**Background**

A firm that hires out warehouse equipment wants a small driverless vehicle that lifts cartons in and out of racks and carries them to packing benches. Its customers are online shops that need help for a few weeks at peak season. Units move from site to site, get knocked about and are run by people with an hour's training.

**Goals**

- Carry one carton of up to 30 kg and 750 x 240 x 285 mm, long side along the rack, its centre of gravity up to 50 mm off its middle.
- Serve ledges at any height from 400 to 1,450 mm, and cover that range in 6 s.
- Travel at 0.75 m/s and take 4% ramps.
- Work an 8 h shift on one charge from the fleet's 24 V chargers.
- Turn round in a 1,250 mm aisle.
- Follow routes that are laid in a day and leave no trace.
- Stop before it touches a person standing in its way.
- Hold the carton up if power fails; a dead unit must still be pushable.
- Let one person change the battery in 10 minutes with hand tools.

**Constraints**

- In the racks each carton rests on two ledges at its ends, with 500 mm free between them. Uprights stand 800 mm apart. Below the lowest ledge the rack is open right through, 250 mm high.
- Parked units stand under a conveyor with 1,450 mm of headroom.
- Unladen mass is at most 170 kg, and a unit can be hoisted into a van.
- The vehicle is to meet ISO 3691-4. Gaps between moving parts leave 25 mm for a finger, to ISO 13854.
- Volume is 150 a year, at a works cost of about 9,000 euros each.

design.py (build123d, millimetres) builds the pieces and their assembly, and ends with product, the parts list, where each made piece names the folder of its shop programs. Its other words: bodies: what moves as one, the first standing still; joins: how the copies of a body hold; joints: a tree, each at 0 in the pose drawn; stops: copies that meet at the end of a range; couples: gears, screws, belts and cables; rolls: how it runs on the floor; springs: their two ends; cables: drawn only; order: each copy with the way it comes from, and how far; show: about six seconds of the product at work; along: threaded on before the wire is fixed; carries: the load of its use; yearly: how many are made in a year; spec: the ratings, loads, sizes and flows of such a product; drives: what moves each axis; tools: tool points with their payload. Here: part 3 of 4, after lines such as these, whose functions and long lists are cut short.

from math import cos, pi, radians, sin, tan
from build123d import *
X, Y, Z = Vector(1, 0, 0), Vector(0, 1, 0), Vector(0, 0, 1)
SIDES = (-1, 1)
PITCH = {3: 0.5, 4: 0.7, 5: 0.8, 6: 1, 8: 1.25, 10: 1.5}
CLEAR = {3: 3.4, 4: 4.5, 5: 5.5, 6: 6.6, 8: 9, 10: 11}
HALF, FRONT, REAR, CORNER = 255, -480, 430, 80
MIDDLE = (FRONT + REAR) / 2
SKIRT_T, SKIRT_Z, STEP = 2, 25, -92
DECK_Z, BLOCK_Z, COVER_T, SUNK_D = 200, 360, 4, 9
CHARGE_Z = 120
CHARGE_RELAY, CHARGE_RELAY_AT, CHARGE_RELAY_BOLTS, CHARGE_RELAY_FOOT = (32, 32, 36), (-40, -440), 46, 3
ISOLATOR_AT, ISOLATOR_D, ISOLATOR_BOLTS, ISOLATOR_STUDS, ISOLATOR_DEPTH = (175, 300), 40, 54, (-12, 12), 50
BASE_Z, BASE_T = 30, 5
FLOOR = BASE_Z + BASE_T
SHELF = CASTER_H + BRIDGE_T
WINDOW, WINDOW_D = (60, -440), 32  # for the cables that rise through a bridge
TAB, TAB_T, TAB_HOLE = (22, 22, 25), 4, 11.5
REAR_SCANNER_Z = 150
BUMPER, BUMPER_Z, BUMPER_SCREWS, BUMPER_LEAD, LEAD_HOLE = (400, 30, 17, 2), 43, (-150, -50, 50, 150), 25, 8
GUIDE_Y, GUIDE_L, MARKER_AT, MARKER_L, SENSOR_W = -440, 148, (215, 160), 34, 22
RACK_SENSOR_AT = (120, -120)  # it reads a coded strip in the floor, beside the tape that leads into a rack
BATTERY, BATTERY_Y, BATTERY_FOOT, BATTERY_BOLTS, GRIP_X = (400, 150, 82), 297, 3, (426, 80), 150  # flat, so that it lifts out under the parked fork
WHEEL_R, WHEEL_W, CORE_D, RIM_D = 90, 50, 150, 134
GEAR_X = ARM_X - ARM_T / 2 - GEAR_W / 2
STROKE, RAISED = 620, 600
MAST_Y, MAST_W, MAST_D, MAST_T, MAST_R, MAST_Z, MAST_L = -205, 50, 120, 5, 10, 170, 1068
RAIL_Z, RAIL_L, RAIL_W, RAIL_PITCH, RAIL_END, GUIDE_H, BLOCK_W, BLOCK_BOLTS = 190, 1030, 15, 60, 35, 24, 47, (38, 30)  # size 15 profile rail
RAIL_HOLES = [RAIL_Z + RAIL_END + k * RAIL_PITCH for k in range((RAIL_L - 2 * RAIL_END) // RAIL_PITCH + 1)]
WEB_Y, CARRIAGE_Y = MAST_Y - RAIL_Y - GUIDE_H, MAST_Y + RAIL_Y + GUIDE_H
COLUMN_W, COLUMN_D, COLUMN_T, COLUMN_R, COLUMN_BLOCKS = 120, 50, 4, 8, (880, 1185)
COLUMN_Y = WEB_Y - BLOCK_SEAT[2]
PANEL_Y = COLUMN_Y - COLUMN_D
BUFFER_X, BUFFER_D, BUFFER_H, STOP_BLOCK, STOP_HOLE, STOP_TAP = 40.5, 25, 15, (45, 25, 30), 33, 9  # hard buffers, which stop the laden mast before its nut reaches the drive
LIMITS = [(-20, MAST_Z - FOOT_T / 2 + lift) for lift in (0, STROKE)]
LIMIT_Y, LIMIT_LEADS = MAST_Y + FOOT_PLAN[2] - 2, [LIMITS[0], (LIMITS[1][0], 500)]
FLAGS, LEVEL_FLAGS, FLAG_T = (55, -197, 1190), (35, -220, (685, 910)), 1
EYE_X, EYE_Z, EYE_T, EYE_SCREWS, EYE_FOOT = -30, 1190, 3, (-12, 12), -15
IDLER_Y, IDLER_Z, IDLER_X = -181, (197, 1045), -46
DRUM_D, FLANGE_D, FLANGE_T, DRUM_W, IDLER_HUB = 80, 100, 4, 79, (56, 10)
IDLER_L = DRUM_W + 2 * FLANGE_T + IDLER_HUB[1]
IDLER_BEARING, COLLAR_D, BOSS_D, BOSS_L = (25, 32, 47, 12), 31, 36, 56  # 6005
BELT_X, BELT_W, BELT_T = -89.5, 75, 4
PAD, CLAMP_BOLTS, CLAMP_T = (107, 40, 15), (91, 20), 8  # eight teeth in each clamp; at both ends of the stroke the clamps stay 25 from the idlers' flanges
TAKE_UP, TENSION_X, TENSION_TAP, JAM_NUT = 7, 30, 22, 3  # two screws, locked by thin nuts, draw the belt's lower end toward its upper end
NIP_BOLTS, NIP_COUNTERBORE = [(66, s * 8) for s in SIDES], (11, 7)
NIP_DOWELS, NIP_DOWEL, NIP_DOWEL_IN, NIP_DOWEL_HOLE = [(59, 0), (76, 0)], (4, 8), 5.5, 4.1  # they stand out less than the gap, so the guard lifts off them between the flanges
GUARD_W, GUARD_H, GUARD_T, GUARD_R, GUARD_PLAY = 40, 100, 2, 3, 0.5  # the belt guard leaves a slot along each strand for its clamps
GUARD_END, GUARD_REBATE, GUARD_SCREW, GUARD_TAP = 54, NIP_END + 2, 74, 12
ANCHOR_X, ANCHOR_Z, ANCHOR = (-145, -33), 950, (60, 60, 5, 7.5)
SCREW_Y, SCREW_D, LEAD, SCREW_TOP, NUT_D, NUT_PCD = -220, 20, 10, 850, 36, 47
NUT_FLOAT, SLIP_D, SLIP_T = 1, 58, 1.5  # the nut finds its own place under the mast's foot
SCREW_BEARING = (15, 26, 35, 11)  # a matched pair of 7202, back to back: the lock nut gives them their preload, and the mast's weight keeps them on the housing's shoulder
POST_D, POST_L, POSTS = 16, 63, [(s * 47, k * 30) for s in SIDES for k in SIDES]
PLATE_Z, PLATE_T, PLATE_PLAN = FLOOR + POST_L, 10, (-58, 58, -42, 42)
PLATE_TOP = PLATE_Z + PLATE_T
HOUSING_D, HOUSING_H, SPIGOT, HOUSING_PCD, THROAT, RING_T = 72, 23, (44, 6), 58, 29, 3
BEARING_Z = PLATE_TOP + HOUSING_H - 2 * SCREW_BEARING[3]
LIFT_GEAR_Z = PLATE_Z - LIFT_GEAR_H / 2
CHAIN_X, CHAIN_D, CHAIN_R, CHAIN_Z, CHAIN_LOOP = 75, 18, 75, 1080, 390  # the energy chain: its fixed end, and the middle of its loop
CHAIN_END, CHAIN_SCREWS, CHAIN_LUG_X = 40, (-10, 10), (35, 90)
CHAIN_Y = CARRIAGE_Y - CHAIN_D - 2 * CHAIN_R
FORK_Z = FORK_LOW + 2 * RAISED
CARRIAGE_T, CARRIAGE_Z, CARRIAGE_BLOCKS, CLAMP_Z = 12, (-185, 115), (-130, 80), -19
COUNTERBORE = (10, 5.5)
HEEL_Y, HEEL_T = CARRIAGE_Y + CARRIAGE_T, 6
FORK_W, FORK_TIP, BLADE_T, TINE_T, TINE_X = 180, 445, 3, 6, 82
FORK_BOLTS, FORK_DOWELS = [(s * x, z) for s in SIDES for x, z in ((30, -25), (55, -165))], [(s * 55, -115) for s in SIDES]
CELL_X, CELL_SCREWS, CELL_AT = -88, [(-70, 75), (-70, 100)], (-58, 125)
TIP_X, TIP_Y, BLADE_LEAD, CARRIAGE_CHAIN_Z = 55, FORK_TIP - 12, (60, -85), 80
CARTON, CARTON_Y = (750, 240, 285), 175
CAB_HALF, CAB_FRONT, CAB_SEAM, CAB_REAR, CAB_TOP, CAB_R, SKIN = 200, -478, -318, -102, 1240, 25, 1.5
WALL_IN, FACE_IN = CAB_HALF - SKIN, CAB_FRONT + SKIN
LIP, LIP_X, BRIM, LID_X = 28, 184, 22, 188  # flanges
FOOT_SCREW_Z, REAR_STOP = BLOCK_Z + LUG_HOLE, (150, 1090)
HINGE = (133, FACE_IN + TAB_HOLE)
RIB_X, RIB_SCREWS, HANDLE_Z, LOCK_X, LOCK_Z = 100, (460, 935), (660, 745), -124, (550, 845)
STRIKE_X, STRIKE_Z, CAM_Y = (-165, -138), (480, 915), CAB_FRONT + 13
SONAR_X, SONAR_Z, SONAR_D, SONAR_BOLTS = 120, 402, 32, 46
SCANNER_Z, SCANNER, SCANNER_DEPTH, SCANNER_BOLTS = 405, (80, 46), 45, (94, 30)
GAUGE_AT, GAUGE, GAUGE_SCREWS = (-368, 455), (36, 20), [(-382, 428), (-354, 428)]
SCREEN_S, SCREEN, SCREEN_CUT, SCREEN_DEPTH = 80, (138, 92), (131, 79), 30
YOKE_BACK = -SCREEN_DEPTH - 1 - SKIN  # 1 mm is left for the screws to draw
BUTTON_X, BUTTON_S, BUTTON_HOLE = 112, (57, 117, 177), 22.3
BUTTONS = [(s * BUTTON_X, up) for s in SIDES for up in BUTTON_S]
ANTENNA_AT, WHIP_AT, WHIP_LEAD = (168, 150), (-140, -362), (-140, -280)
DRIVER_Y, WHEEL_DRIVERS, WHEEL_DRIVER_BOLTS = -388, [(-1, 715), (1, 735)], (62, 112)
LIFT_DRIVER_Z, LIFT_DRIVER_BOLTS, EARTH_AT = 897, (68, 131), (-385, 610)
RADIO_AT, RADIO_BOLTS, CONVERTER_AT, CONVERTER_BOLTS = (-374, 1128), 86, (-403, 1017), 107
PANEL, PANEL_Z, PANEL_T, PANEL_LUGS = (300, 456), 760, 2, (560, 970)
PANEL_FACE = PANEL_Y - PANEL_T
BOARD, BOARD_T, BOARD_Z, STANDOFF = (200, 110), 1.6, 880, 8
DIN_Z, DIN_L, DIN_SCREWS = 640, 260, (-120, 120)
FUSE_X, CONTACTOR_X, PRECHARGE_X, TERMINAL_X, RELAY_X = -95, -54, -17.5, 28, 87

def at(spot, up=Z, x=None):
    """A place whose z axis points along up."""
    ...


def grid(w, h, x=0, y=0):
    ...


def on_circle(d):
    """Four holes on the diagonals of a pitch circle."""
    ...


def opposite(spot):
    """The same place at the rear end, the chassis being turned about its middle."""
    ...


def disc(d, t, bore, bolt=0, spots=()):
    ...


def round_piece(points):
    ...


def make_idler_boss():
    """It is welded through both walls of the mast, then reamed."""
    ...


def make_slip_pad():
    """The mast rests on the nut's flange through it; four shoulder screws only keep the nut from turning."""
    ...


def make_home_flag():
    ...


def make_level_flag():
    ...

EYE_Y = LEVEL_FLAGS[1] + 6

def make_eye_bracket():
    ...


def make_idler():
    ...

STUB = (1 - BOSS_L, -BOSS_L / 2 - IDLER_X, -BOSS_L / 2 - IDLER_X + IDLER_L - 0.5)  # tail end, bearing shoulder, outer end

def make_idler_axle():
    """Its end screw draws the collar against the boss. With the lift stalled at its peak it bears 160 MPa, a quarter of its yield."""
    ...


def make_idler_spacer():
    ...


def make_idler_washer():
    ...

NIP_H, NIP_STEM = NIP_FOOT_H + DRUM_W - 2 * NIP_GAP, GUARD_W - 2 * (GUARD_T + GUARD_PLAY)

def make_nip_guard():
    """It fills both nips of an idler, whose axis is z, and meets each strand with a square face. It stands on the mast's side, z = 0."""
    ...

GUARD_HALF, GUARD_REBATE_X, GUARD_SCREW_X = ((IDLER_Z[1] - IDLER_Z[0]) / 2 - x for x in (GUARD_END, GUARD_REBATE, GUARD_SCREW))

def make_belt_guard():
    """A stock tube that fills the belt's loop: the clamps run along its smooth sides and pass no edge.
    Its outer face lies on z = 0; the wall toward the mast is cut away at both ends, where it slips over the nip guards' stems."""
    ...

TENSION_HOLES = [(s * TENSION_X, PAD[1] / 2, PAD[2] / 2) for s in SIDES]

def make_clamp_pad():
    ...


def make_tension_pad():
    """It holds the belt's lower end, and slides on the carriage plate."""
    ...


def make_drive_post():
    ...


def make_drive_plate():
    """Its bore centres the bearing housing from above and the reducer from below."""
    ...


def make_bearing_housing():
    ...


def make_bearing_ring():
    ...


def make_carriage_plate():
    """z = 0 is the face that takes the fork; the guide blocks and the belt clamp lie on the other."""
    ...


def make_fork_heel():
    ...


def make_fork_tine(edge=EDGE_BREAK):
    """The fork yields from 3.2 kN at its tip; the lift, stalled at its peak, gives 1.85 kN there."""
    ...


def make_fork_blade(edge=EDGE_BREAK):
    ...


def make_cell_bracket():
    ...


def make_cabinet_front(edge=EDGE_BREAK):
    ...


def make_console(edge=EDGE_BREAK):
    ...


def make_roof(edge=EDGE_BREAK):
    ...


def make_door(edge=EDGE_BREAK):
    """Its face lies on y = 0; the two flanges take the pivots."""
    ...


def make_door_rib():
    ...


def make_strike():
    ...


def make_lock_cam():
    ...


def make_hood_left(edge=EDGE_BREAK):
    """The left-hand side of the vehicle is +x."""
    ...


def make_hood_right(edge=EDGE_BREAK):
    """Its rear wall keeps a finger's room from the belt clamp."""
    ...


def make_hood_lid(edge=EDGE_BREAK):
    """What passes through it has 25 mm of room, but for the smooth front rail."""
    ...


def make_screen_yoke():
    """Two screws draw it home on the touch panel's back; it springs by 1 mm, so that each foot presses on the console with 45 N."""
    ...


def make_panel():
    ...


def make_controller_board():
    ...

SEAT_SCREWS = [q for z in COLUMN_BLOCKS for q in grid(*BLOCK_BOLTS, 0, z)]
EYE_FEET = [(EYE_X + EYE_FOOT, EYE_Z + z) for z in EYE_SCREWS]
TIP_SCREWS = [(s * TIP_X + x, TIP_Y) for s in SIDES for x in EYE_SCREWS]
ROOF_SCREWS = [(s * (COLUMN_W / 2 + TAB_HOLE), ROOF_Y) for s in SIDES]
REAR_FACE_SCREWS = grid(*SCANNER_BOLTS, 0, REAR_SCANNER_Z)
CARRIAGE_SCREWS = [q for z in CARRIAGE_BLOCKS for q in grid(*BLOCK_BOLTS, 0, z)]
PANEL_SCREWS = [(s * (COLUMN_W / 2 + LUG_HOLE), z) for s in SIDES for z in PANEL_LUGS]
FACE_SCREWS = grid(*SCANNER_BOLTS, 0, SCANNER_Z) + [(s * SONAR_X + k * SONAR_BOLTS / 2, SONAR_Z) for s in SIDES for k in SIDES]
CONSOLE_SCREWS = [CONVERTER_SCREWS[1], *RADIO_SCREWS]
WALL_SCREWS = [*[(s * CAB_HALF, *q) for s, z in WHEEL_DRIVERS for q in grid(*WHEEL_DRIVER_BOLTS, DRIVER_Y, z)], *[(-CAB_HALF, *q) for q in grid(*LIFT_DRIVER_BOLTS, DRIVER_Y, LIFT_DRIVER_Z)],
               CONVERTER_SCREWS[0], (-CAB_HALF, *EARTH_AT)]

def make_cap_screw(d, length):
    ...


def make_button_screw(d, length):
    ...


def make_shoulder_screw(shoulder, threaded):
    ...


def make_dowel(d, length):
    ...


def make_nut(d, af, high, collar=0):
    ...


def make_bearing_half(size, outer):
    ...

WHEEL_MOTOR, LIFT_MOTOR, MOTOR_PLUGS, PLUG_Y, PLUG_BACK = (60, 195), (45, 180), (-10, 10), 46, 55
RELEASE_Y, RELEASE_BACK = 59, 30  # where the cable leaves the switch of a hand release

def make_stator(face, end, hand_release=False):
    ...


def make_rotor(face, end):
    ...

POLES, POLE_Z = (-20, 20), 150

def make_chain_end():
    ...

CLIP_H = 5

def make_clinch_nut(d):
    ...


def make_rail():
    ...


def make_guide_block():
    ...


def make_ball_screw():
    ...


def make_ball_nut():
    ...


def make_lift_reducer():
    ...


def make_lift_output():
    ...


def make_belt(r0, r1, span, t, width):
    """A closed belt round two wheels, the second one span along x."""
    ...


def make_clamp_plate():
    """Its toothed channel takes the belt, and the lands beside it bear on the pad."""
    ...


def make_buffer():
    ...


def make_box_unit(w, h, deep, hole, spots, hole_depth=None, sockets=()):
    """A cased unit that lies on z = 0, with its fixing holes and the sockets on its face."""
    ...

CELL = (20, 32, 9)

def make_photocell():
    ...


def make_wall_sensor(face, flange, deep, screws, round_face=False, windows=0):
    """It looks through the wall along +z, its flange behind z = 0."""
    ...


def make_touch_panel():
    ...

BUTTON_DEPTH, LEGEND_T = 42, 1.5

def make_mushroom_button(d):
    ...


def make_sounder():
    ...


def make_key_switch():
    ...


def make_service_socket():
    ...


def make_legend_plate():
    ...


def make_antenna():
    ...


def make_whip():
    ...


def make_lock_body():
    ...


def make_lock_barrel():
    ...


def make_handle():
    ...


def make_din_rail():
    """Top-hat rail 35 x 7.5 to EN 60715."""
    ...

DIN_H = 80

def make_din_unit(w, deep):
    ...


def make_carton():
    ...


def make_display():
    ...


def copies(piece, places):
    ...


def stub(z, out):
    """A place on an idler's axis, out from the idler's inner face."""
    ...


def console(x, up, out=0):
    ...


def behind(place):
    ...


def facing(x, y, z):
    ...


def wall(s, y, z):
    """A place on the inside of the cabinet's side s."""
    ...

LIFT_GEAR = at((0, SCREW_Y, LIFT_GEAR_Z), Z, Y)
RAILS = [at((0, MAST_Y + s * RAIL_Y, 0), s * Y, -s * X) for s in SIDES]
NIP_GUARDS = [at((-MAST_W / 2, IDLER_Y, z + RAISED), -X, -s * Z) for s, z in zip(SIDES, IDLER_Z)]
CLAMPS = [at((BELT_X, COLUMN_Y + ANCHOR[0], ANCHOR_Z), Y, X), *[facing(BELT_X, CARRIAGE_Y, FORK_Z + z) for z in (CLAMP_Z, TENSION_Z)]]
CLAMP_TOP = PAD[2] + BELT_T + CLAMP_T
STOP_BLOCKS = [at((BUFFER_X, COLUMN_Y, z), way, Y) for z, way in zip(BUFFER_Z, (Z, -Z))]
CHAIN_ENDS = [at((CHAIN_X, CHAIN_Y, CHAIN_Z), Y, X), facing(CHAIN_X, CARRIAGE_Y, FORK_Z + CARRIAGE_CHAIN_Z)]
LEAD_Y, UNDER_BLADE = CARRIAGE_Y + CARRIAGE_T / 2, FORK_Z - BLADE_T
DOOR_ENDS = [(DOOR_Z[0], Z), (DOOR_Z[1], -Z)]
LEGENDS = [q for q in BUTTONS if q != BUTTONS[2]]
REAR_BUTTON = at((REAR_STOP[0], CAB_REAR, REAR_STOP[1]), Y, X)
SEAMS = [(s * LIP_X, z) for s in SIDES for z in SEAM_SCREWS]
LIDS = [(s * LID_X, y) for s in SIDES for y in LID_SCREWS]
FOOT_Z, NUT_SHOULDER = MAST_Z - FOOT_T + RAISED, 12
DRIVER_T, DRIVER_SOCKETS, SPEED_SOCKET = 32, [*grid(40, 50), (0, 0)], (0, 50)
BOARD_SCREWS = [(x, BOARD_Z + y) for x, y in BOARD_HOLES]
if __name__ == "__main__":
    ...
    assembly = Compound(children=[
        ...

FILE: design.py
        *copies(make_idler_boss(), [stub(z, IDLER_X - BOSS_L / 2) for z in IDLER_Z]),  # Idler boss
        at((-MAST_W / 2, FLAGS[1], FLAGS[2] + RAISED), -X, Y) * make_home_flag(),  # Home flag-1
        *copies(make_level_flag(), [at((-MAST_W / 2, LEVEL_FLAGS[1], z + RAISED), -X, Y) for z in LEVEL_FLAGS[2]]),  # Level flag
        *copies(make_rail(), [r * Location((0, RAIL_Z + RAIL_L / 2 + RAISED, 0)) for r in RAILS]),  # Rail
        *copies(make_cap_screw(4, 16), [r * Location((0, z + RAISED, 9.7)) for r in RAILS for z in RAIL_HOLES]),  # Rail screw
        *copies(make_guide_block(), [*[RAILS[0] * Location((0, z, 0)) for z in COLUMN_BLOCKS], *[RAILS[1] * Location((0, FORK_Z + z, 0)) for z in CARRIAGE_BLOCKS]]),  # Guide block
        *copies(make_cap_screw(5, 25), [facing(x, COLUMN_Y - COLUMN_T, z) for x, z in SEAT_SCREWS]),  # Seat screw
        *copies(make_cap_screw(5, 12), [at((x, HEEL_Y - COUNTERBORE[1], FORK_Z + z), Y) for x, z in CARRIAGE_SCREWS]),  # Block screw
        *copies(make_idler(), [stub(z, 0) for z in IDLER_Z]),  # Idler
        *copies(make_idler_axle(), [stub(z, -STUB[1]) for z in IDLER_Z]),  # Idler axle
        *copies(make_idler_spacer(), [stub(z, IDLER_BEARING[3]) for z in IDLER_Z]),  # Idler spacer
        *copies(make_bearing_half(IDLER_BEARING, True), [stub(z, out) for z in IDLER_Z for out in (0, IDLER_L - IDLER_BEARING[3])]),  # Idler outer ring
        *copies(make_bearing_half(IDLER_BEARING, False), [stub(z, out) for z in IDLER_Z for out in (0, IDLER_L - IDLER_BEARING[3])]),  # Idler inner ring
        *copies(make_idler_washer(), [*[stub(z, IDLER_L) for z in IDLER_Z], *[behind(stub(z, IDLER_X - BOSS_L / 2)) for z in IDLER_Z]]),  # Idler washer
        stub(IDLER_Z[0], IDLER_X - BELT_X) * make_belt(DRUM_D / 2, DRUM_D / 2, IDLER_Z[1] - IDLER_Z[0], BELT_T, BELT_W),  # Lift belt-1
        *copies(make_nip_guard(), NIP_GUARDS),  # Nip guard
        *copies(make_dowel(*NIP_DOWEL), [g * at((*q, NIP_DOWEL_IN), -Z) for g in NIP_GUARDS for q in NIP_DOWELS]),  # Nip dowel
        *copies(make_cap_screw(6, 100), [g * Location((*q, NIP_H - NIP_COUNTERBORE[1])) for g in NIP_GUARDS for q in NIP_BOLTS]),  # Nip screw
        NIP_GUARDS[0] * Location((GUARD_END + GUARD_HALF, 0, NIP_H + GUARD_T)) * make_belt_guard(),  # Belt guard-1
        *copies(make_button_screw(5, 12), [g * Location((GUARD_SCREW, 0, NIP_H + GUARD_T)) for g in NIP_GUARDS]),  # Guard screw, thread lock
        *copies(make_clamp_pad(), CLAMPS[:2]),  # Clamp pad
        CLAMPS[2] * make_tension_pad(),  # Tension pad-1
        *copies(make_clamp_plate(), [c * Location((0, 0, PAD[2] + BELT_T)) for c in CLAMPS]),  # Clamp plate
        *copies(make_cap_screw(5, 35), [c * Location((*q, CLAMP_TOP)) for c in CLAMPS[:2] for q in grid(*CLAMP_BOLTS)]),  # Clamp screw
        *copies(make_cap_screw(5, 25), [CLAMPS[2] * Location((*q, CLAMP_TOP)) for q in grid(*CLAMP_BOLTS)]),  # Pad screw
        *copies(make_cap_screw(6, 60), [CLAMPS[1] * at(q, Y) for q in TENSION_HOLES]),  # Tension screw
        *copies(make_nut(6, 10, JAM_NUT), [CLAMPS[2] * at(q, Y, Z) for q in TENSION_HOLES]),  # Jam nut
        Location((0, SCREW_Y, 0)) * make_ball_screw(),  # Ball screw-1
        Location((0, SCREW_Y, FOOT_Z - SLIP_T)) * make_ball_nut(),  # Ball nut-1
        Location((0, SCREW_Y, FOOT_Z - SLIP_T)) * make_slip_pad(),  # Slip pad-1
        *copies(make_shoulder_screw(NUT_SHOULDER, 7), [at((x, SCREW_Y + y, FOOT_Z - NUT_SHOULDER), -Z) for x, y in on_circle(NUT_PCD)]),  # Nut screw
        *copies(make_bearing_half(SCREW_BEARING, True), [Location((0, SCREW_Y, BEARING_Z + k * SCREW_BEARING[3])) for k in range(2)]),  # Thrust outer ring
        *copies(make_bearing_half(SCREW_BEARING, False), [Location((0, SCREW_Y, BEARING_Z + k * SCREW_BEARING[3])) for k in range(2)]),  # Thrust inner ring
        at((0, SCREW_Y, BEARING_Z), -Z) * make_nut(15, 21, 5),  # Lock nut-1
        Location((0, SCREW_Y, PLATE_TOP)) * make_bearing_housing(),  # Bearing housing-1
        Location((0, SCREW_Y, PLATE_TOP + HOUSING_H)) * make_bearing_ring(),  # Bearing ring-1
        *copies(make_cap_screw(5, 45), [at((x, SCREW_Y + y, PLATE_TOP + HOUSING_H + RING_T)) for x, y in on_circle(HOUSING_PCD)]),  # Housing screw
        Location((0, SCREW_Y, PLATE_Z)) * make_drive_plate(),  # Drive plate-1
        *copies(make_drive_post(), [Location((x, SCREW_Y + y, FLOOR)) for x, y in POSTS]),  # Drive post
        *copies(make_cap_screw(6, 20), [at((x, SCREW_Y + y, PLATE_TOP)) for x, y in POSTS]),  # Post screw
        LIFT_GEAR * make_lift_reducer(),  # Lift reducer-1
        LIFT_GEAR * make_lift_output(),  # Lift output-1
        LIFT_GEAR * make_stator(*LIFT_MOTOR),  # Lift stator-1
        LIFT_GEAR * make_rotor(*LIFT_MOTOR),  # Lift rotor-1
        *copies(make_buffer(), [place * Location((STOP_HOLE, 0, 0)) for place in STOP_BLOCKS]),  # Buffer
        *copies(round_piece([(0, -34), (12, -34), (12, 0), (0, 0)]), [at((x, LIMIT_Y, z), Y) for x, z in LIMITS]),  # Limit switch
        *copies(make_nut(12, 18, 6), [at((x, COLUMN_Y, z), Y) for x, z in LIMITS]),  # Limit nut
        Location((EYE_X, COLUMN_Y, EYE_Z)) * make_eye_bracket(),  # Eye bracket-1
        *copies(make_cap_screw(3, 8), [at((x, COLUMN_Y + EYE_T, z), Y) for x, z in EYE_FEET]),  # Bracket screw
        at((EYE_X - EYE_T, EYE_Y - 4, EYE_Z), -X, Y) * make_photocell(),  # Level eye-1
        *copies(make_button_screw(3, 12), [at((EYE_X - 12, EYE_Y - 4, EYE_Z + z), -X) for z in EYE_SCREWS]),  # Eye screw
        *copies(make_chain_end(), CHAIN_ENDS),  # Chain end
        *copies(make_button_screw(4, 12), [end * Location((0, y, 3)) for end in CHAIN_ENDS for y in CHAIN_SCREWS]),  # Chain screw

        facing(0, HEEL_Y, FORK_Z) * make_carriage_plate(),  # Carriage plate-1
        *copies(make_dowel(8, 16), [at((x, HEEL_Y - 10, FORK_Z + z), Y) for x, z in FORK_DOWELS]),  # Dowel
        facing(0, HEEL_Y + HEEL_T, FORK_Z) * make_fork_heel(),  # Fork heel-1
        *copies(make_fork_tine(), [at((s * TINE_X, 0, FORK_Z), X, Y) for s in SIDES]),  # Fork tine
        Location((0, 0, FORK_Z - BLADE_T)) * make_fork_blade(),  # Fork blade-1
        *copies(disc(16, 1.6, 8.4), [at((x, HEEL_Y + HEEL_T, FORK_Z + z), Y) for x, z in FORK_BOLTS]),  # Fork washer
        *copies(make_cap_screw(8, 20), [at((x, HEEL_Y + HEEL_T + 1.6, FORK_Z + z), Y) for x, z in FORK_BOLTS]),  # Fork bolt
        Location((0, 0, FORK_Z)) * make_cell_bracket(),  # Cell bracket-1
        *copies(make_cap_screw(4, 10), [at((x, HEEL_Y + 2, FORK_Z + z), Y) for x, z in CELL_SCREWS]),  # Cell bracket screw
        at((CELL_X + 2, CELL_AT[0], FORK_Z + CELL_AT[1]), X, Y) * make_box_unit(40, 50, 18, CLEAR[4], [(0, s * 20) for s in SIDES]),  # Carton sensor-1
        *copies(make_cap_screw(4, 25), [at((CELL_X + 20, CELL_AT[0], FORK_Z + CELL_AT[1] + s * 20), X) for s in SIDES]),  # Cell screw
        *copies(make_nut(4, 7, 3.2), [at((CELL_X, CELL_AT[0], FORK_Z + CELL_AT[1] + s * 20), -X) for s in SIDES]),  # Cell nut
        *copies(make_photocell(), [at((s * TIP_X, TIP_Y, UNDER_BLADE), -Z, Y) for s in SIDES]),  # Tip sensor
        *copies(make_button_screw(3, 12), [at((*q, UNDER_BLADE - CELL[2]), -Z) for q in TIP_SCREWS]),  # Tip screw
        Location((0, CARTON_Y, FORK_Z)) * make_carton(),  # Carton-1

        Location() * make_cabinet_front(),  # Cabinet front-1
        Location() * make_console(),  # Console-1
        Location((0, 0, CAB_TOP - SKIN)) * make_roof(),  # Roof-1
        Location((0, FACE_IN, STRIKE_Z[0])) * make_strike(),  # Strike-1
        Location() * make_hood_right(),  # Hood right-1
        Location() * make_hood_left(),  # Hood left-1
        Location((0, 0, CAB_TOP - SKIN)) * make_hood_lid(),  # Hood lid-1
        *copies(make_clinch_nut(4), [*[facing(x, CAB_SEAM - SKIN, z) for x, z in SEAMS], *[at((*q, CAB_TOP - 2 * SKIN), -Z) for q in LIDS]]),  # Clinch nut
        *copies(make_button_screw(4, 8), [*[at((x, CAB_SEAM + SKIN, z), Y) for x, z in SEAMS], *[at((*q, CAB_TOP)) for q in LIDS + ROOF_SCREWS],
                                          *[at((s * LIP_X, CAB_REAR, BLOCK_Z + TAB_HOLE), Y) for s in SIDES]]),  # Hood screw
        *copies(make_button_screw(5, 12), [at((s * LIP_X, CAB_SEAM, FOOT_SCREW_Z), Y) for s in SIDES]),  # Foot screw
        Location((0, CAB_FRONT, 0)) * make_door(),  # Door-1
        *copies(make_door_rib(), [at((s * RIB_X, FACE_IN, sum(RIB_SCREWS) / 2), -s * Z, -s * X) for s in SIDES]),  # Door rib
        *copies(make_button_screw(3, 6), [facing(s * RIB_X, CAB_FRONT, z) for s in SIDES for z in RIB_SCREWS]),  # Rib screw
        *copies(make_nut(3, 5.5, 2.4), [at((s * RIB_X, FACE_IN + SKIN, z), Y) for s in SIDES for z in RIB_SCREWS]),  # Rib nut
        facing(0, CAB_FRONT, sum(HANDLE_Z) / 2) * make_handle(),  # Handle-1
        *copies(make_button_screw(4, 8), [at((0, FACE_IN, z), Y) for z in HANDLE_Z]),  # Handle screw
        *copies(disc(10, 1, 5.3), [at((*HINGE, z), -way) for z, way in DOOR_ENDS]),  # Door washer
        *copies(make_shoulder_screw(3, 4), [at(Vector(*HINGE, z) + way * 2, way) for z, way in DOOR_ENDS]),  # Door pivot
        *copies(make_lock_body(), [facing(LOCK_X, CAB_FRONT, z) for z in LOCK_Z]),  # Lock body
        *copies(make_lock_barrel(), [facing(LOCK_X, CAB_FRONT, z) for z in LOCK_Z]),  # Lock barrel
        *copies(make_nut(12, 18, 6), [at((LOCK_X, FACE_IN, z), Y, Z) for z in LOCK_Z]),  # Door lock nut
        *copies(make_lock_cam(), [at((LOCK_X, CAM_Y, z), Y, -X) for z in LOCK_Z]),  # Lock cam
        *copies(disc(7, 0.5, 3.2), [at((LOCK_X, CAM_Y + 2, z), Y) for z in LOCK_Z]),  # Cam washer
        *copies(make_button_screw(3, 8), [at((LOCK_X, CAM_Y + 2.5, z), Y) for z in LOCK_Z]),  # Cam screw
        *copies(make_wall_sensor((SONAR_D,), (-28, 28, -18, 18), 22, [(s * SONAR_BOLTS / 2, 0) for s in SIDES], True), [facing(s * SONAR_X, FACE_IN, SONAR_Z) for s in SIDES]),  # Sonar
        *copies(make_wall_sensor(SCANNER, (-52, 52, -26, 26), SCANNER_DEPTH, grid(*SCANNER_BOLTS), windows=2), [facing(0, FACE_IN, SCANNER_Z), at((0, REAR - SKIRT_T, REAR_SCANNER_Z), Y, X)]),  # Area sensor
        at((WALL_IN, *GAUGE_AT), X, Y) * make_wall_sensor(GAUGE, (-22, 22, -33, 14), 16, [(y - GAUGE_AT[0], z - GAUGE_AT[1]) for y, z in GAUGE_SCREWS], windows=1),  # Battery gauge-1
        *copies(make_button_screw(3, 8), [*[facing(x, CAB_FRONT, z) for x, z in FACE_SCREWS], *[at((CAB_HALF, *q), X) for q in GAUGE_SCREWS], *[at((x, REAR, z), Y) for x, z in REAR_FACE_SCREWS]]),  # Sensor screw
        *copies(make_box_unit(76, 126, DRIVER_T, 4, grid(*WHEEL_DRIVER_BOLTS), 9, [*DRIVER_SOCKETS, SPEED_SOCKET]), [wall(s, DRIVER_Y, z) for s, z in WHEEL_DRIVERS]),  # Wheel driver
        wall(-1, DRIVER_Y, LIFT_DRIVER_Z) * make_box_unit(82, 145, DRIVER_T, 4, grid(*LIFT_DRIVER_BOLTS), 9, DRIVER_SOCKETS),  # Lift driver-1
        wall(1, *CONVERTER_AT) * make_box_unit(50, 120, DRIVER_T, 4, [(0, s * CONVERTER_BOLTS / 2) for s in SIDES], 9, [(0, -25), (0, 25)]),  # Converter-1
        wall(1, *RADIO_AT) * make_box_unit(28, 100, DRIVER_T, 4, [(0, s * RADIO_BOLTS / 2) for s in SIDES], 9, [(0, -25), (0, 0), (0, 25)]),  # Radio-1
        *copies(make_button_screw(4, 8), [at(q, X * (q[0] / CAB_HALF)) for q in WALL_SCREWS + CONSOLE_SCREWS]),  # Wall screw
        wall(-1, *EARTH_AT) * make_nut(4, 7, 3.2),  # Earth nut-1
        console(0, SCREEN_S) * make_touch_panel(),  # Touch panel-1
        console(0, SCREEN_S) * make_display(),  # Display-1
        console(0, SCREEN_S) * make_screen_yoke(),  # Screen yoke-1
        *copies(make_button_screw(4, 12), [behind(console(s * 45, SCREEN_S, YOKE_BACK)) for s in SIDES]),  # Yoke screw
        *copies(make_legend_plate(), [console(*q) for q in LEGENDS]),  # Legend plate
        console(*BUTTONS[0], LEGEND_T) * make_sounder(),  # Sounder-1
        *copies(make_mushroom_button(40), [console(*BUTTONS[1], LEGEND_T), REAR_BUTTON]),  # Stop button
        console(*BUTTONS[2]) * make_service_socket(),  # Service socket-1
        console(*BUTTONS[3], LEGEND_T) * make_key_switch(),  # Key switch-1
        *copies(make_mushroom_button(34), [console(*q, LEGEND_T) for q in BUTTONS[4:]]),  # Start button
        *copies(make_nut(22, 26, 5), [*[behind(console(*q, -SKIN)) for q in BUTTONS], behind(REAR_BUTTON * Location((0, 0, -SKIN)))]),  # Button nut
        console(*ANTENNA_AT) * make_antenna(),  # Antenna-1
        Location((*WHIP_AT, CAB_TOP)) * make_whip(),  # Whip-1
        behind(console(*ANTENNA_AT, -SKIN)) * make_nut(6, 10, 3),  # Antenna nut-1

        facing(0, PANEL_Y, PANEL_Z) * make_panel(),  # Panel-1
        *copies(make_button_screw(5, 8), [facing(x, PANEL_FACE, z) for x, z in PANEL_SCREWS]),  # Panel screw
        *copies(disc(4.2, STANDOFF, 3), [facing(x, PANEL_Y, z) for x, z in BOARD_SCREWS]),  # Standoff
        facing(0, PANEL_Y - STANDOFF, BOARD_Z) * make_controller_board(),  # Controller board-1
        *copies(make_button_screw(3, 6), [facing(x, PANEL_Y - STANDOFF - BOARD_T, z) for x, z in BOARD_SCREWS]),  # Board screw
        facing(0, PANEL_FACE, DIN_Z) * make_din_rail(),  # DIN rail-1
        *copies(make_button_screw(4, 6), [facing(x, PANEL_FACE - 1, DIN_Z) for x in DIN_SCREWS]),  # DIN screw
        *copies(make_clinch_nut(4), [at((x, PANEL_Y, DIN_Z), Y) for x in DIN_SCREWS]),  # DIN nut
        facing(FUSE_X, PANEL_FACE, DIN_Z) * make_din_unit(27, 75),  # Main fuse-1
        facing(CONTACTOR_X, PANEL_FACE, DIN_Z) * make_din_unit(54, 85),  # Contactor-1
        facing(PRECHARGE_X, PANEL_FACE, DIN_Z) * make_din_unit(18, 85),  # Precharge module-1
        facing(TERMINAL_X, PANEL_FACE, DIN_Z) * make_din_unit(72, 75),  # Terminal block-1
        facing(RELAY_X, PANEL_FACE, DIN_Z) * make_din_unit(45, 90),  # Safety relay-1
    ])


# ---------------------------------------------------------------- cables
# Battery rail: one lithium iron phosphate pack, 25.6 V 40 Ah, 80 A and 130 A for 10 s, by two 10 mm cables of 25 mm2; the plus runs through the lockable isolator in the step and an 80 A slow fuse.
#   The gauge and the charge relay hang on fused branches. The charger's own pilot pin closes that relay, so the socket (10 A) is dead unless a live charger is in it.
#   Any plug in the socket, live or not, opens the socket's switch, which goes to the safety relay: the vehicle can't drive off with its lead.
# Drive rail: 24 V through the 125 A contactor, to the two wheel drivers and the lift driver (each 10 A, 30 A peak): 30 A rated, and 90 A if all peak at once.
#   The precharge module fills the drivers' capacitors through a resistor before the contactor closes.
#   Each driver reaches its motor and brake by a 9 mm cable (1.5 mm2) and its encoder by a 5 mm cable, and hangs on the board's CAN bus.
#   Upward the lift driver's torque is limited to 15 A, 820 N at the fork, and it stops when it meets that limit; its 30 A peak can bend nothing.
#   Toward the floor it is limited to 6%, so the fork comes down by its weight and is not pressed onto what lies under it.
# Logic rail: 24 V, 2 A from the converter, through the key switch, to the board. The board makes 5 V and feeds every sensor by that sensor's own cable:
#   guide sensors (RS-485), touch panel and radio (RS-485), markers, limit switches, sonars, area sensors, start button (24 V inputs), sounder and rack request (outputs).
#   Each kind of lead has a keyed plug of its own series and size, and each bus has a TVS array at its socket.
# Stop circuit: the safety relay takes its 24 V from the board by one cable, which also carries its report and the board's rack request. It uses 25 of its inputs:
#   stop buttons 2, edges 2, stop zones 4, slow zones 4, tip sensors 2, rack sensor 2, the wheel drivers' speed reports 2, the wheel brakes' release switches 2,
#   and one each for the charge socket's switch, the rack request, reset, key and the contactor's mirror contact. Its outputs are the wheels' torque, the lift's torque, the contactor, and "fast".
#   It stops the drives in two ways, either of which closes all three spring brakes: by each driver's safe-torque-off input, and by the contactor.
#   The upper green button only resets it; the lower one starts the vehicle.
# Safe speed: each wheel driver holds itself to 0.2 m/s unless the relay gives it "fast", and reports back, by a cable of its own, that it is under that speed.
#   The relay gives "fast" only while both slow zones, which reach 1.2 m, are clear and the rack sensor is off its strip; without the reports 1 s after it takes "fast" away, it stops the drives.
#   From 0.75 m/s the laden vehicle stops in 0.24 m, and the stop zones reach 0.35 m; from 0.2 m/s it stops in 20 mm, within an edge's 28.
# Docking: a coded strip lies in the floor along each lane into a rack, from 0.5 m before the fork's tip reaches the shelf. The relay mutes the rear stop zone only while
#   the rack sensor reads that strip on both channels, the board asks for it, and both drivers report the safe speed, and for 30 s at most. The rear edge stays live,
#   and so do the tip sensors: they reach only 50 mm, along the gap under the carton, so they stop the fork before a beam and see nothing in a free slot.
# Recovery: with the key held at its third position the relay passes over a pressed edge or zone, and the touch panel jogs the vehicle clear, or the fork down, at a creep.
#   The lift's brake has no hand release: the fork is lowered only from the console, with the cabinet between it and the hand. With a flat pack the charger feeds the rails for this,
#   and the relay then frees the lift alone. Whenever the lift driver is off, it shorts the motor's windings, so that a laden fork would sink at only 20 mm/s if the brake failed.
#   Without any power the fork stays where it is, and the wheels' brakes are released by their levers under the deck, so that the vehicle can be pushed.
#   Each lever opens a switch that goes to the safety relay: no drive runs again until both brakes are back in.
PLUG_PITCH = 14.5
LOWER_PLUGS = ["CAN", "right marker", "rear guide", "right sonar", "low limit", "high limit", "front guide", "area sensor", "left sonar", "left marker", "relay", "supply"]
UPPER_PLUGS = ["rear zone", "sounder", "level eye", "touch panel", "carton sensor", "start", "radio"]
PLUGS = {name: ((k - (len(row) - 1) / 2) * PLUG_PITCH * spread, edge * BOARD[1] / 2) for row, edge, spread in ((LOWER_PLUGS, -1, 1), (UPPER_PLUGS, 1, 1.5)) for k, name in enumerate(row)}
LOOM_Y, SOCKET_X = PANEL_Y - STANDOFF - BOARD_T - 5, WALL_IN - DRIVER_T - 3
DIN_TOP, DIN_LOW = DIN_Z + DIN_H / 2, DIN_Z - DIN_H / 2
POLE_Y, BELT_R = BATTERY_Y - BATTERY[1] / 2 - 6, (DRUM_D + BELT_T) / 2
FLOOR_LANE, BRIDGE_LANE, RAMP_Y = FLOOR + 6, SHELF + 8, (-185, -280)  # the looms lie on the base plate, then climb onto the front bridge

LANES, BATTERY_LANE, BATTERY_CABLE_Y, RELEASE_LANE = (74, 79, 84, 89), 66, -396, BRIDGE_LANE + 13
CAN_Y, POWER_Y, STO_Y = DRIVER_Y + 20, DRIVER_Y - 16, DRIVER_Y
(_, RIGHT_Z), (_, LEFT_Z) = WHEEL_DRIVERS
RIGHT_SPEED_Z, LEFT_SPEED_Z = (z + SPEED_SOCKET[1] for z in (RIGHT_Z, LEFT_Z))


def laid(d, corners, body="frame"):
    """Points and directions along straight runs, with a bend of over three diameters at each corner."""
    p = [Vector(q) for q in corners]
    ways = [(b - a).normalized() for a, b in zip(p, p[1:])]
    points = [(p[0], ways[0])]
    for q, a, b in zip(p[1:], ways, ways[1:]):
        back = 3.05 * d * tan(radians(a.get_angle(b)) / 2)
        points += [(q - a * back, a), (q + b * back, b)]
    return [[body, list(q), list(way)] for q, way in [*points, (p[-1], ways[-1])]]


def cable(d, *corners, colour="black", first=(), last=()):
    return {"d": d, "finish": f"{colour} rubber", "through": [*first, *laid(d, corners), *last]}


def loop(d, x0, x1, y, z, out, colour="black"):
    """A link between two terminals on the top-hat rail."""
    return cable(d, (x0, y, z), (x0, y, z + out), (x1, y, z + out), (x1, y, z), colour=colour)


def plug(name):
    return (PLUGS[name][0], LOOM_Y, BOARD_Z + PLUGS[name][1])


def riser(name, z):
    """From height z up beside the top-hat rail to a plug on the board's lower edge."""
    x = PLUGS[name][0]
    k = abs(x) / PLUG_PITCH
    lane, level = (113 + 5.5 * k) * (1 if x > 0 else -1), 725 + 12 * k
    return [(lane, LOOM_Y, z), (lane, LOOM_Y, level), (x, LOOM_Y, level), plug(name)]


def dropper(name, x, z):
    """From x across at height z and down to a plug on the board's upper edge."""
    return [(x, LOOM_Y, z), (PLUGS[name][0], LOOM_Y, z), plug(name)]


def forward(x, y0, y1):
    """Along the floor from y0, and over the front bridge to y1."""
    return [(x, y0, FLOOR_LANE), (x, RAMP_Y[0], FLOOR_LANE), (x, RAMP_Y[1], BRIDGE_LANE), (x, y1, BRIDGE_LANE)]


def from_rear(x, lane, y1):
    """From under the rear bridge, through its notch at x, and forward in a lane."""
    return [(x, 300, 70), (x, 230, 70), (lane, 195, 70), *forward(lane, 150, y1)]


def to_relay(x, y, z):
    """Up or down from height z into the safety relay."""
    return [(RELAY_X + x, y, z), (RELAY_X + x, y, DIN_TOP if z > DIN_Z else DIN_LOW)]


def from_console(x, up, depth=BUTTON_DEPTH - LEGEND_T):
    return [console(x, up, -depth).position, console(x, up, -depth - 16).position]


def from_pole(s):
    """From the battery's plug down to the floor, on side s."""
    return [(POLES[s > 0], POLE_Y, POLE_Z), (POLES[s > 0], POLE_Y - 35, POLE_Z), (s * BATTERY_LANE, 70, FLOOR_LANE)]


def to_rail(lane, x):
    """Up through the hatch in a lane, to a heavy terminal at x."""
    return [(lane, BATTERY_CABLE_Y, 480), (x, BATTERY_CABLE_Y, 540), (x, BATTERY_CABLE_Y, DIN_LOW)]


def stud(k):
    return (ISOLATOR_AT[0], STEP - SKIRT_T - ISOLATOR_DEPTH, ISOLATOR_AT[1] + ISOLATOR_STUDS[k])


def release_cable(s, hand, *onward):
    """From the switch of a wheel brake's hand release; it sags above the motor's cables."""
    return cable(4, (s * GEAR_X, -170, RELEASE_LANE), *onward, colour="yellow",
                 first=[[f"{hand} arm", [s * GEAR_X, along, WHEEL_R + RELEASE_Y], [0, -1, 0]] for along in (WHEEL_MOTOR[1] - RELEASE_BACK, -45)])


def motor_cable(d, s, k, hand, driver_z):
    """It sags between the motor and the bridge, which gives the arm its swing."""
    x, z, (lane, y) = s * (GEAR_X + MOTOR_PLUGS[k]), WHEEL_R + PLUG_Y, ((s * 133, -408), (s * 147, -374))[k]
    return cable(d, (x, -170, BRIDGE_LANE), (x, -300, BRIDGE_LANE), (lane, y, BRIDGE_LANE), (lane, y, driver_z - 25), (s * SOCKET_X, y, driver_z - 25),
                 colour=("orange", "black")[k], first=[[f"{hand} arm", [x, along, z], [0, -1, 0]] for along in (WHEEL_MOTOR[1] - PLUG_BACK, -45)])


def lift_cable(d, k):
    y0, z0, (x, y, lane) = SCREW_Y + LIFT_MOTOR[1] - PLUG_BACK, LIFT_GEAR_Z - MOTOR_PLUGS[k], ((-94, -425, -122), (-105, -380, -116))[k]
    return cable(d, (-PLUG_Y, y0, z0), (-PLUG_Y, y0 - 18, z0), (x, RAMP_Y[0], z0), (x, RAMP_Y[1], BRIDGE_LANE), (x, y, BRIDGE_LANE), (x, y, 480), (lane, y, 540), (lane, y, LIFT_DRIVER_Z - 25),
                 (-SOCKET_X, DRIVER_Y + (-20, 14)[k], LIFT_DRIVER_Z - 25), colour=("orange", "black")[k])


def marker_cable(s, hand):
    x, y, lane = s * MARKER_AT[0], MARKER_AT[1], s * LANES[2]
    return cable(4, (x, y, BASE_Z + 20), (x, y, 66), (x, 215, 66), (lane, 215, 66), (lane, 195, 58), *forward(lane, 160, LOOM_Y), (lane, LOOM_Y, 370), *riser(f"{hand} marker", 370))


def over_idler(x):
    return [["mast", [x, IDLER_Y - BELT_R * cos(a), IDLER_Z[1] + RAISED + BELT_R * sin(a)], [0, sin(a), cos(a)]] for a in (k * pi / 4 for k in range(5))]


def chain_loop(x):
    """The hanging loop of the energy chain rises half as far as the carriage, and so with the mast."""
    return [["mast", [x, CHAIN_LEGS[0] + CHAIN_R * (1 - cos(a)), CHAIN_LOOP + RAISED - CHAIN_R * sin(a)], [0, sin(a), -cos(a)]] for a in (k * pi / 4 for k in range(5))]


def through_chain(x, z, frame, carriage, colour="black"):
    """From the cabinet at height z through the energy chain, and on along the carriage, where heights count from the fork's top."""
    onward = [(x, CHAIN_LEGS[1], CARRIAGE_CHAIN_Z - CHAIN_END / 2), *carriage]
    return cable(3.5, *frame, (x, CHAIN_LEGS[0], z), (x, CHAIN_LEGS[0], CHAIN_Z - CHAIN_END / 2), colour=colour, last=chain_loop(x) + laid(3.5, [(a, b, FORK_Z + h) for a, b, h in onward], "carriage"))


CHAIN_LEGS, STRAND_Y = (CHAIN_Y + CHAIN_D / 2, CARRIAGE_Y - CHAIN_D / 2), [IDLER_Y + s * BELT_R for s in SIDES]
CELL_LANE, TIP_LANE, ON_TOP, BELOW = CHAIN_X - 5, CHAIN_X + 5, CARRIAGE_Z[1] + CLIP_H, -BLADE_T - CLIP_H
SCANNER_BACK, REAR_SCANNER_LOW, REAR_WINDOW = FACE_IN + SCANNER_DEPTH, REAR_SCANNER_Z - SCANNER[1] / 2, opposite(WINDOW)
REAR_GUIDE_Y, TIP_SIDE, TIP_Z = 2 * MIDDLE - GUIDE_Y, TIP_X - CELL[1] / 2, UNDER_BLADE - CLIP_H
CABLES = [
    cable(10, *from_pole(1), (BATTERY_LANE, -160, FLOOR_LANE), (BATTERY_LANE, -160, 90), (130, -235, 190), (ISOLATOR_AT[0], -215, stud(0)[2]), stud(0), colour="red"),
    cable(10, stud(1), (ISOLATOR_AT[0], -240, stud(1)[2]), (110, -330, stud(1)[2]), (110, -434, stud(1)[2]), (-BATTERY_LANE, -434, stud(1)[2]), (-BATTERY_LANE, BATTERY_CABLE_Y, 370), *to_rail(-BATTERY_LANE, FUSE_X), colour="red"),
    cable(10, *from_pole(-1), *forward(-BATTERY_LANE, 70, BATTERY_CABLE_Y)[1:], (-BATTERY_LANE, BATTERY_CABLE_Y, 200), (BATTERY_LANE, BATTERY_CABLE_Y, 200), *to_rail(BATTERY_LANE, TERMINAL_X + 28)),
    loop(10, FUSE_X, CONTACTOR_X + 21, -392, DIN_TOP, 32, "red"), loop(10, CONTACTOR_X - 10, TERMINAL_X - 28, -392, DIN_LOW, -32, "red"), loop(5, FUSE_X, TERMINAL_X - 30, -374, DIN_TOP, 18, "red"),
    loop(4, CONTACTOR_X, PRECHARGE_X, -414, DIN_TOP, 16, "red"), loop(4, PRECHARGE_X, TERMINAL_X - 18, -408, DIN_LOW, -14, "red"),
    cable(8, (TERMINAL_X - 26, POWER_Y, DIN_TOP), (TERMINAL_X - 26, POWER_Y, RIGHT_Z + 25), (-SOCKET_X, POWER_Y, RIGHT_Z + 25), colour="red"),
    cable(8, (TERMINAL_X, POWER_Y, DIN_TOP), (TERMINAL_X, POWER_Y, LEFT_Z + 25), (SOCKET_X, POWER_Y, LEFT_Z + 25), colour="red"),
    cable(8, (TERMINAL_X - 13, POWER_Y, DIN_TOP), (TERMINAL_X - 13, POWER_Y, 780), (-130, POWER_Y, 780), (-130, POWER_Y, LIFT_DRIVER_Z + 25), (-SOCKET_X, POWER_Y, LIFT_DRIVER_Z + 25), colour="red"),
    *[motor_cable(d, s, k, hand, z) for (s, z), hand in zip(WHEEL_DRIVERS, ("right", "left")) for k, d in enumerate((9, 5))], lift_cable(9, 0), lift_cable(5, 1),
    cable(5, (-3, FRONT + 18, CHARGE_Z), (-3, CHARGE_RELAY_AT[1], CHARGE_Z), (CHARGE_RELAY_AT[0] + CHARGE_RELAY[0] / 2, CHARGE_RELAY_AT[1], CHARGE_Z), colour="red"),
    cable(5, (*CHARGE_RELAY_AT, SHELF + CHARGE_RELAY[2]), (*CHARGE_RELAY_AT, 170), (0, -378, 170), (0, -378, DIN_LOW), colour="red"),
    cable(4, (WALL_IN - 16, *GAUGE_AT), (160, *GAUGE_AT), (160, -388, 480), (TERMINAL_X + 12, -388, 480), (TERMINAL_X + 12, -388, DIN_LOW)),
    cable(4, (-CAB_HALF + 8, *EARTH_AT), (-160, *EARTH_AT), (-160, EARTH_AT[0], 548), (20, EARTH_AT[0], 548), (20, EARTH_AT[0], DIN_LOW), colour="green"),
    # logic rail
    cable(4, (45, -392, DIN_TOP), (45, -392, 1020), (BUTTON_X, -392, 1020), *from_console(*BUTTONS[3])[::-1], colour="red"),
    cable(4, (56, -396, DIN_TOP), (56, -396, CONVERTER_AT[1] - 21), (SOCKET_X, -400, CONVERTER_AT[1] - 21), colour="red"),
    cable(4, (SOCKET_X, CONVERTER_AT[0], CONVERTER_AT[1] + 25), (145, CONVERTER_AT[0], CONVERTER_AT[1] + 25), (145, -380, 1010), (145, -380, 805), (PLUGS["supply"][0], LOOM_Y, 805), plug("supply"), colour="red"),
    # CAN bus, from driver to driver
    cable(4, plug("CAN"), (PLUGS["CAN"][0], LOOM_Y, 805), (-140, CAN_Y, 805), (-140, CAN_Y, LIFT_DRIVER_Z + 29), (-SOCKET_X, CAN_Y, LIFT_DRIVER_Z + 29), colour="blue"),
    cable(4, (-SOCKET_X, CAN_Y, LIFT_DRIVER_Z + 21), (-149, CAN_Y, LIFT_DRIVER_Z + 21), (-149, CAN_Y, RIGHT_Z + 29), (-SOCKET_X, CAN_Y, RIGHT_Z + 29), colour="blue"),
    cable(4, (-SOCKET_X, CAN_Y - 5, RIGHT_Z + 21), (-60, CAN_Y - 5, RIGHT_Z + 21), (-10, CAN_Y - 5, LEFT_Z + 25), (SOCKET_X, CAN_Y - 5, LEFT_Z + 25), colour="blue"),
    # stop circuit: buttons, key, edges, and the slow and stop zones of both area sensors
    *[cable(4, *corners, colour="yellow") for corners in (
        [*from_console(*BUTTONS[1]), (-100, -394, 1060), (-100, -394, 812), *to_relay(-17, -386, 812)],
        [(REAR_STOP[0], CAB_REAR - BUTTON_DEPTH, REAR_STOP[1]), (REAR_STOP[0], -394, REAR_STOP[1]), *to_relay(17, -394, 960)],
        [*from_console(*BUTTONS[5]), (128, -414, 1040), *to_relay(17, -414, 980)],
        [*from_console(BUTTON_X - 6, BUTTON_S[0]), *to_relay(7, -414, 1020)],
        [(BUMPER_LEAD, FRONT - 4, BUMPER_Z), (BUMPER_LEAD, FRONT + 17, BUMPER_Z), (BUMPER_LEAD, FRONT + 17, 72), (WINDOW[0] + 4, WINDOW[1] - 5, 72), (WINDOW[0] + 4, WINDOW[1] - 5, 160), *to_relay(-7, -420, 220)],
        [(-BUMPER_LEAD, REAR + 4, BUMPER_Z), (-BUMPER_LEAD, REAR - 17, BUMPER_Z), (-BUMPER_LEAD, REAR - 17, 70), *from_rear(40, LANES[0], -374), *to_relay(LANES[0] - RELAY_X, -374, 400)],
        [(30, SCANNER_BACK, SCANNER_Z), (30, -410, SCANNER_Z), *to_relay(7, -410, SCANNER_Z)],
        [(-25, REAR_WINDOW[1] + 5, REAR_SCANNER_LOW), (-25, REAR_WINDOW[1] + 5, SHELF + 7), (REAR_WINDOW[0], REAR_WINDOW[1] + 5, SHELF + 7), (REAR_WINDOW[0], REAR_WINDOW[1] + 5, 82), (48, 330, 82),
         *from_rear(48, LANES[1], -382), *to_relay(LANES[1] - RELAY_X, -382, 400)],
        # the rack sensor, and the charge socket's switch
        [(*RACK_SENSOR_AT, BASE_Z + 20), (*RACK_SENSOR_AT, 66), (LANES[3], -150, 66), (LANES[3], -200, 66), (LANES[3], RAMP_Y[1], BRIDGE_LANE), (LANES[3], -395, BRIDGE_LANE), *to_relay(LANES[3] - RELAY_X, -395, 400)],
        [(4, FRONT + 18, CHARGE_Z), (4, -420, CHARGE_Z), (RELAY_X - 7, -404, CHARGE_Z), *to_relay(-7, -404, 400)],
        # "fast" to each wheel driver, and its report of the safe speed
        [*to_relay(-5, -384, RIGHT_SPEED_Z)[::-1], (55, -378, RIGHT_SPEED_Z), (-80, -380, RIGHT_SPEED_Z), (-112, STO_Y, RIGHT_SPEED_Z), (-SOCKET_X, STO_Y, RIGHT_SPEED_Z)],
        [*to_relay(2, STO_Y, LEFT_SPEED_Z)[::-1], (SOCKET_X, STO_Y, LEFT_SPEED_Z)],
        # safe torque off, to each driver
        [*to_relay(-10, -380, RIGHT_Z)[::-1], (-95, -380, RIGHT_Z), (-112, STO_Y, RIGHT_Z), (-SOCKET_X, STO_Y, RIGHT_Z)],
        [*to_relay(10, STO_Y, LEFT_Z)[::-1], (SOCKET_X, STO_Y, LEFT_Z)],
        [*to_relay(-2, -380, LIFT_DRIVER_Z)[::-1], (-SOCKET_X, STO_Y, LIFT_DRIVER_Z)])],
    # the switches of the wheel brakes' hand releases, and the tip sensors
    release_cable(-1, "right", (-GEAR_X, -405, RELEASE_LANE), (-GEAR_X, -405, 245), *to_relay(-15, -405, 245)),
    release_cable(1, "left", (GEAR_X, -330, RELEASE_LANE), (RELAY_X + 10, -398, RELEASE_LANE), *to_relay(10, -398, 400)),
    through_chain(TIP_LANE, 1130, to_relay(7, -378, 1130)[::-1], [(TIP_LANE, CHAIN_LEGS[1], 135), (TIP_LANE, HEEL_Y + 5, 135), (TIP_LANE, HEEL_Y + 5, 60), (*BLADE_LEAD, 25), (*BLADE_LEAD, -19),
                                                                 (BLADE_LEAD[0], -25, BELOW), (BLADE_LEAD[0], TIP_Y - CELL[0] / 2, BELOW)], "yellow"),
    {"d": 3.5, "finish": "yellow rubber", "through": laid(3.5, [(s * TIP_SIDE, TIP_Y, TIP_Z) for s in SIDES], "carriage")},
    loop(4, RELAY_X + 15, CONTACTOR_X + 10, -416, DIN_LOW, -24, "yellow"), loop(4, RELAY_X - 17, PRECHARGE_X, -417, DIN_LOW, -14, "yellow"),
    # the safety relay's supply, its report to the board, and the board's rack request
    cable(4, *to_relay(-20, LOOM_Y - 4, 785)[::-1], (PLUGS["relay"][0], LOOM_Y, 805), plug("relay")),
    # sensors
    cable(4, (WINDOW[0] - 5, GUIDE_Y, BASE_Z + 20), (WINDOW[0] - 5, GUIDE_Y, 135), (10, LOOM_Y, 135), (10, LOOM_Y, 470), *riser("front guide", 470)),
    cable(4, (-40, REAR_GUIDE_Y, BASE_Z + 20), (-40, REAR_GUIDE_Y, 70), *from_rear(-40, -LANES[0], LOOM_Y), (-LANES[0], LOOM_Y, 385), *riser("rear guide", 385)),
    cable(4, (-32, REAR_WINDOW[1] - 3, REAR_SCANNER_LOW), (-32, REAR_WINDOW[1] - 3, SHELF + 7), (REAR_WINDOW[0], REAR_WINDOW[1] - 3, SHELF + 7), (REAR_WINDOW[0], REAR_WINDOW[1] - 3, 70),
          *from_rear(-48, -LANES[1], -358), (-LANES[1], -358, 340), (-156, -358, 340), *dropper("rear zone", -156, 965)),
    marker_cable(-1, "right"), marker_cable(1, "left"),
    cable(4, (LIMITS[0][0], LIMIT_Y - 34, LIMITS[0][1]), (LIMITS[0][0], LOOM_Y, LIMITS[0][1]), (LIMITS[0][0], LOOM_Y, 460), *riser("low limit", 460)),
    cable(4, (LIMITS[1][0], LIMIT_Y - 34, LIMITS[1][1]), *[(LIMITS[1][0], y, z) for y, z in ((PANEL_Y + 17, LIMITS[1][1]), (PANEL_Y + 17, LIMIT_LEADS[1][1]), (LOOM_Y, LIMIT_LEADS[1][1]))], *riser("high limit", LIMIT_LEADS[1][1])),
    *[cable(4, (s * SONAR_X, FACE_IN + 22, SONAR_Z), (s * SONAR_X, -390, SONAR_Z), *riser(f"{hand} sonar", SONAR_Z)) for s, hand in zip(SIDES, ("right", "left"))],
    cable(4, (20, SCANNER_BACK, SCANNER_Z + 12), (20, LOOM_Y, SCANNER_Z + 12), *riser("area sensor", SCANNER_Z + 12)),
    cable(3, (EYE_X - 7, EYE_Y - 14, EYE_Z), (EYE_X - 7, -262, EYE_Z), (-72, -262, EYE_Z), (-72, LOOM_Y, EYE_Z), *dropper("level eye", -72, 1015)),
    through_chain(CELL_LANE, 1120, [*dropper("carton sensor", CELL_LANE, 1120)[::-1]], [(CELL_LANE, CHAIN_LEGS[1], ON_TOP), (CELL_LANE - 22, LEAD_Y, ON_TOP), (CELL_X + 11, LEAD_Y, ON_TOP), (CELL_X + 11, LEAD_Y, 170),
                                                                                     (CELL_X + 11, CELL_AT[0], 170), (CELL_X + 11, CELL_AT[0], CELL_AT[1] + 25)]),
    {"d": CHAIN_D, "finish": "black plastic", "through": [["frame", [CHAIN_X, CHAIN_LEGS[0], CHAIN_Z - CHAIN_END / 2], [0, 0, -1]], *chain_loop(CHAIN_X),
                                                         ["carriage", [CHAIN_X, CHAIN_LEGS[1], FORK_Z + CARRIAGE_CHAIN_Z - CHAIN_END / 2], [0, 0, 1]]]},
    # console and radio
    cable(4, *from_console(*BUTTONS[0]), *dropper("sounder", -BUTTON_X, 985)), cable(4, *from_console(*BUTTONS[4]), *dropper("start", BUTTON_X, 1005)),
    cable(4, *from_console(0, SCREEN_S - 28, SCREEN_DEPTH), (0, LOOM_Y, 1000), plug("touch panel")),
    cable(3, *from_console(*BUTTONS[2], BUTTON_DEPTH), (-80, -366, 1150), *from_console(-30, SCREEN_S + 28, SCREEN_DEPTH)[::-1]),
    cable(4, (SOCKET_X, RADIO_AT[0], RADIO_AT[1] - 25), (135, RADIO_AT[0], RADIO_AT[1] - 25), *dropper("radio", 135, 960)),
    cable(3, console(*ANTENNA_AT, -10).position, console(*ANTENNA_AT, -21).position, (140, -393, 1170), (140, RADIO_AT[0], RADIO_AT[1] + 25), (SOCKET_X, RADIO_AT[0], RADIO_AT[1] + 25)),
    cable(3, (WHIP_AT[0], WHIP_AT[1] + 11, CAB_TOP + 2), (WHIP_AT[0], WHIP_LEAD[1] - 30, CAB_TOP + 2), (*WHIP_LEAD, CAB_TOP + 16), (*WHIP_LEAD, 1215), (*WHIP_AT, 1215),
          (148, WHIP_AT[1], 1215), (148, *RADIO_AT), (SOCKET_X, *RADIO_AT)),
    {"d": 1, "finish": "steel", "through": [["frame", [BELT_X, STRAND_Y[0], ANCHOR_Z], [0, 0, 1]], *over_idler(BELT_X), ["carriage", [BELT_X, STRAND_Y[1], FORK_Z + CLAMP_Z], [0, 0, -1]]]},
]


# ---------------------------------------------------------------- product
def c(name, *numbers):
    return [f"{name}-{n}" for n in numbers or (1,)]


def run(name, last, first=1):
    return c(name, *range(first, last + 1))


def made(name, material, finish):
    return {name: {"folder": name.lower().replace(" ", "_"), "material": material, "finish": finish}}


def bought(name, finish, material, grams, threads=()):
    return {"bought": name, "finish": finish, "material": material, "grams": grams, **({"threads": list(threads)} if threads else {})}


def tapped(d, spots, z0, z1):
    return [{"male": False, "d": d, "pitch": PITCH[d], "from": [x, y, z0], "to": [x, y, z1]} for x, y in spots]


def thread(male, d, pitch, z0, z1):
    return [{"male": male, "d": d, "pitch": pitch, "from": [0, 0, z0], "to": [0, 0, z1]}]


def put(names, way, travel):
    return {"put": names, "from": list(way), "travel": travel}


def along(names, *moves):
    return {"put": names, "path": [list(move) for move in moves]}


def group(name, first, *steps):
    return {"group": name, "steps": [{"put": first}, *steps]}


def joined(how, host, *names):
    return [[name, host, how] for some in names for name in some]


def hinge(name, on, spot, axis, **more):
    return {"name": name, "type": "hinge", "on": on, "moves": name, "at": list(spot), "axis": list(axis), **more}


S235, S355, DC01, DX51D, BAR_STEEL, C45, ALLOY = "mild steel S235", "structural steel S355", "steel DC01", "galvanised steel DX51D", "free-cutting steel 11SMnPb30", "steel C45", "alloy steel 42CrMo4"
ALU, SHEET_ALU, RAIL_ALU = "aluminium 6061-T6", "aluminium 5052-H32", "aluminium 6063-T6"
GREY, WHITE, BLACK, ZINC = "#45464c paint", "#eceef2 paint", "#1b1b1e paint", "zinc steel"
GEARMOTOR = "right-angle hollow-shaft bevel reducer 30:1 with brushless servo motor 24 V 200 W, encoder, and brake with latching hand release and its monitoring switch"
LIFT_GEARMOTOR = "right-angle hollow-shaft bevel reducer 4:1 with brushless servo motor 24 V 200 W, encoder, and spring brake"
BALL_SCREW, CASTER, THRUST = "rolled ball screw 20 x 10 with flanged nut and machined end", "swivel caster 75 mm, 100 kg", "angular contact ball bearing 7202, sealed, universally matched for light preload"
TYRE = "tyre 180 x 50 x 150, polyurethane 93 Shore A on a steel band"
HMI, LOCK, M22 = "touch panel 4.3 inch 24 V 3 W", "quarter-turn lock M12 with wing knob", thread(True, 22, 1, 0, -14)
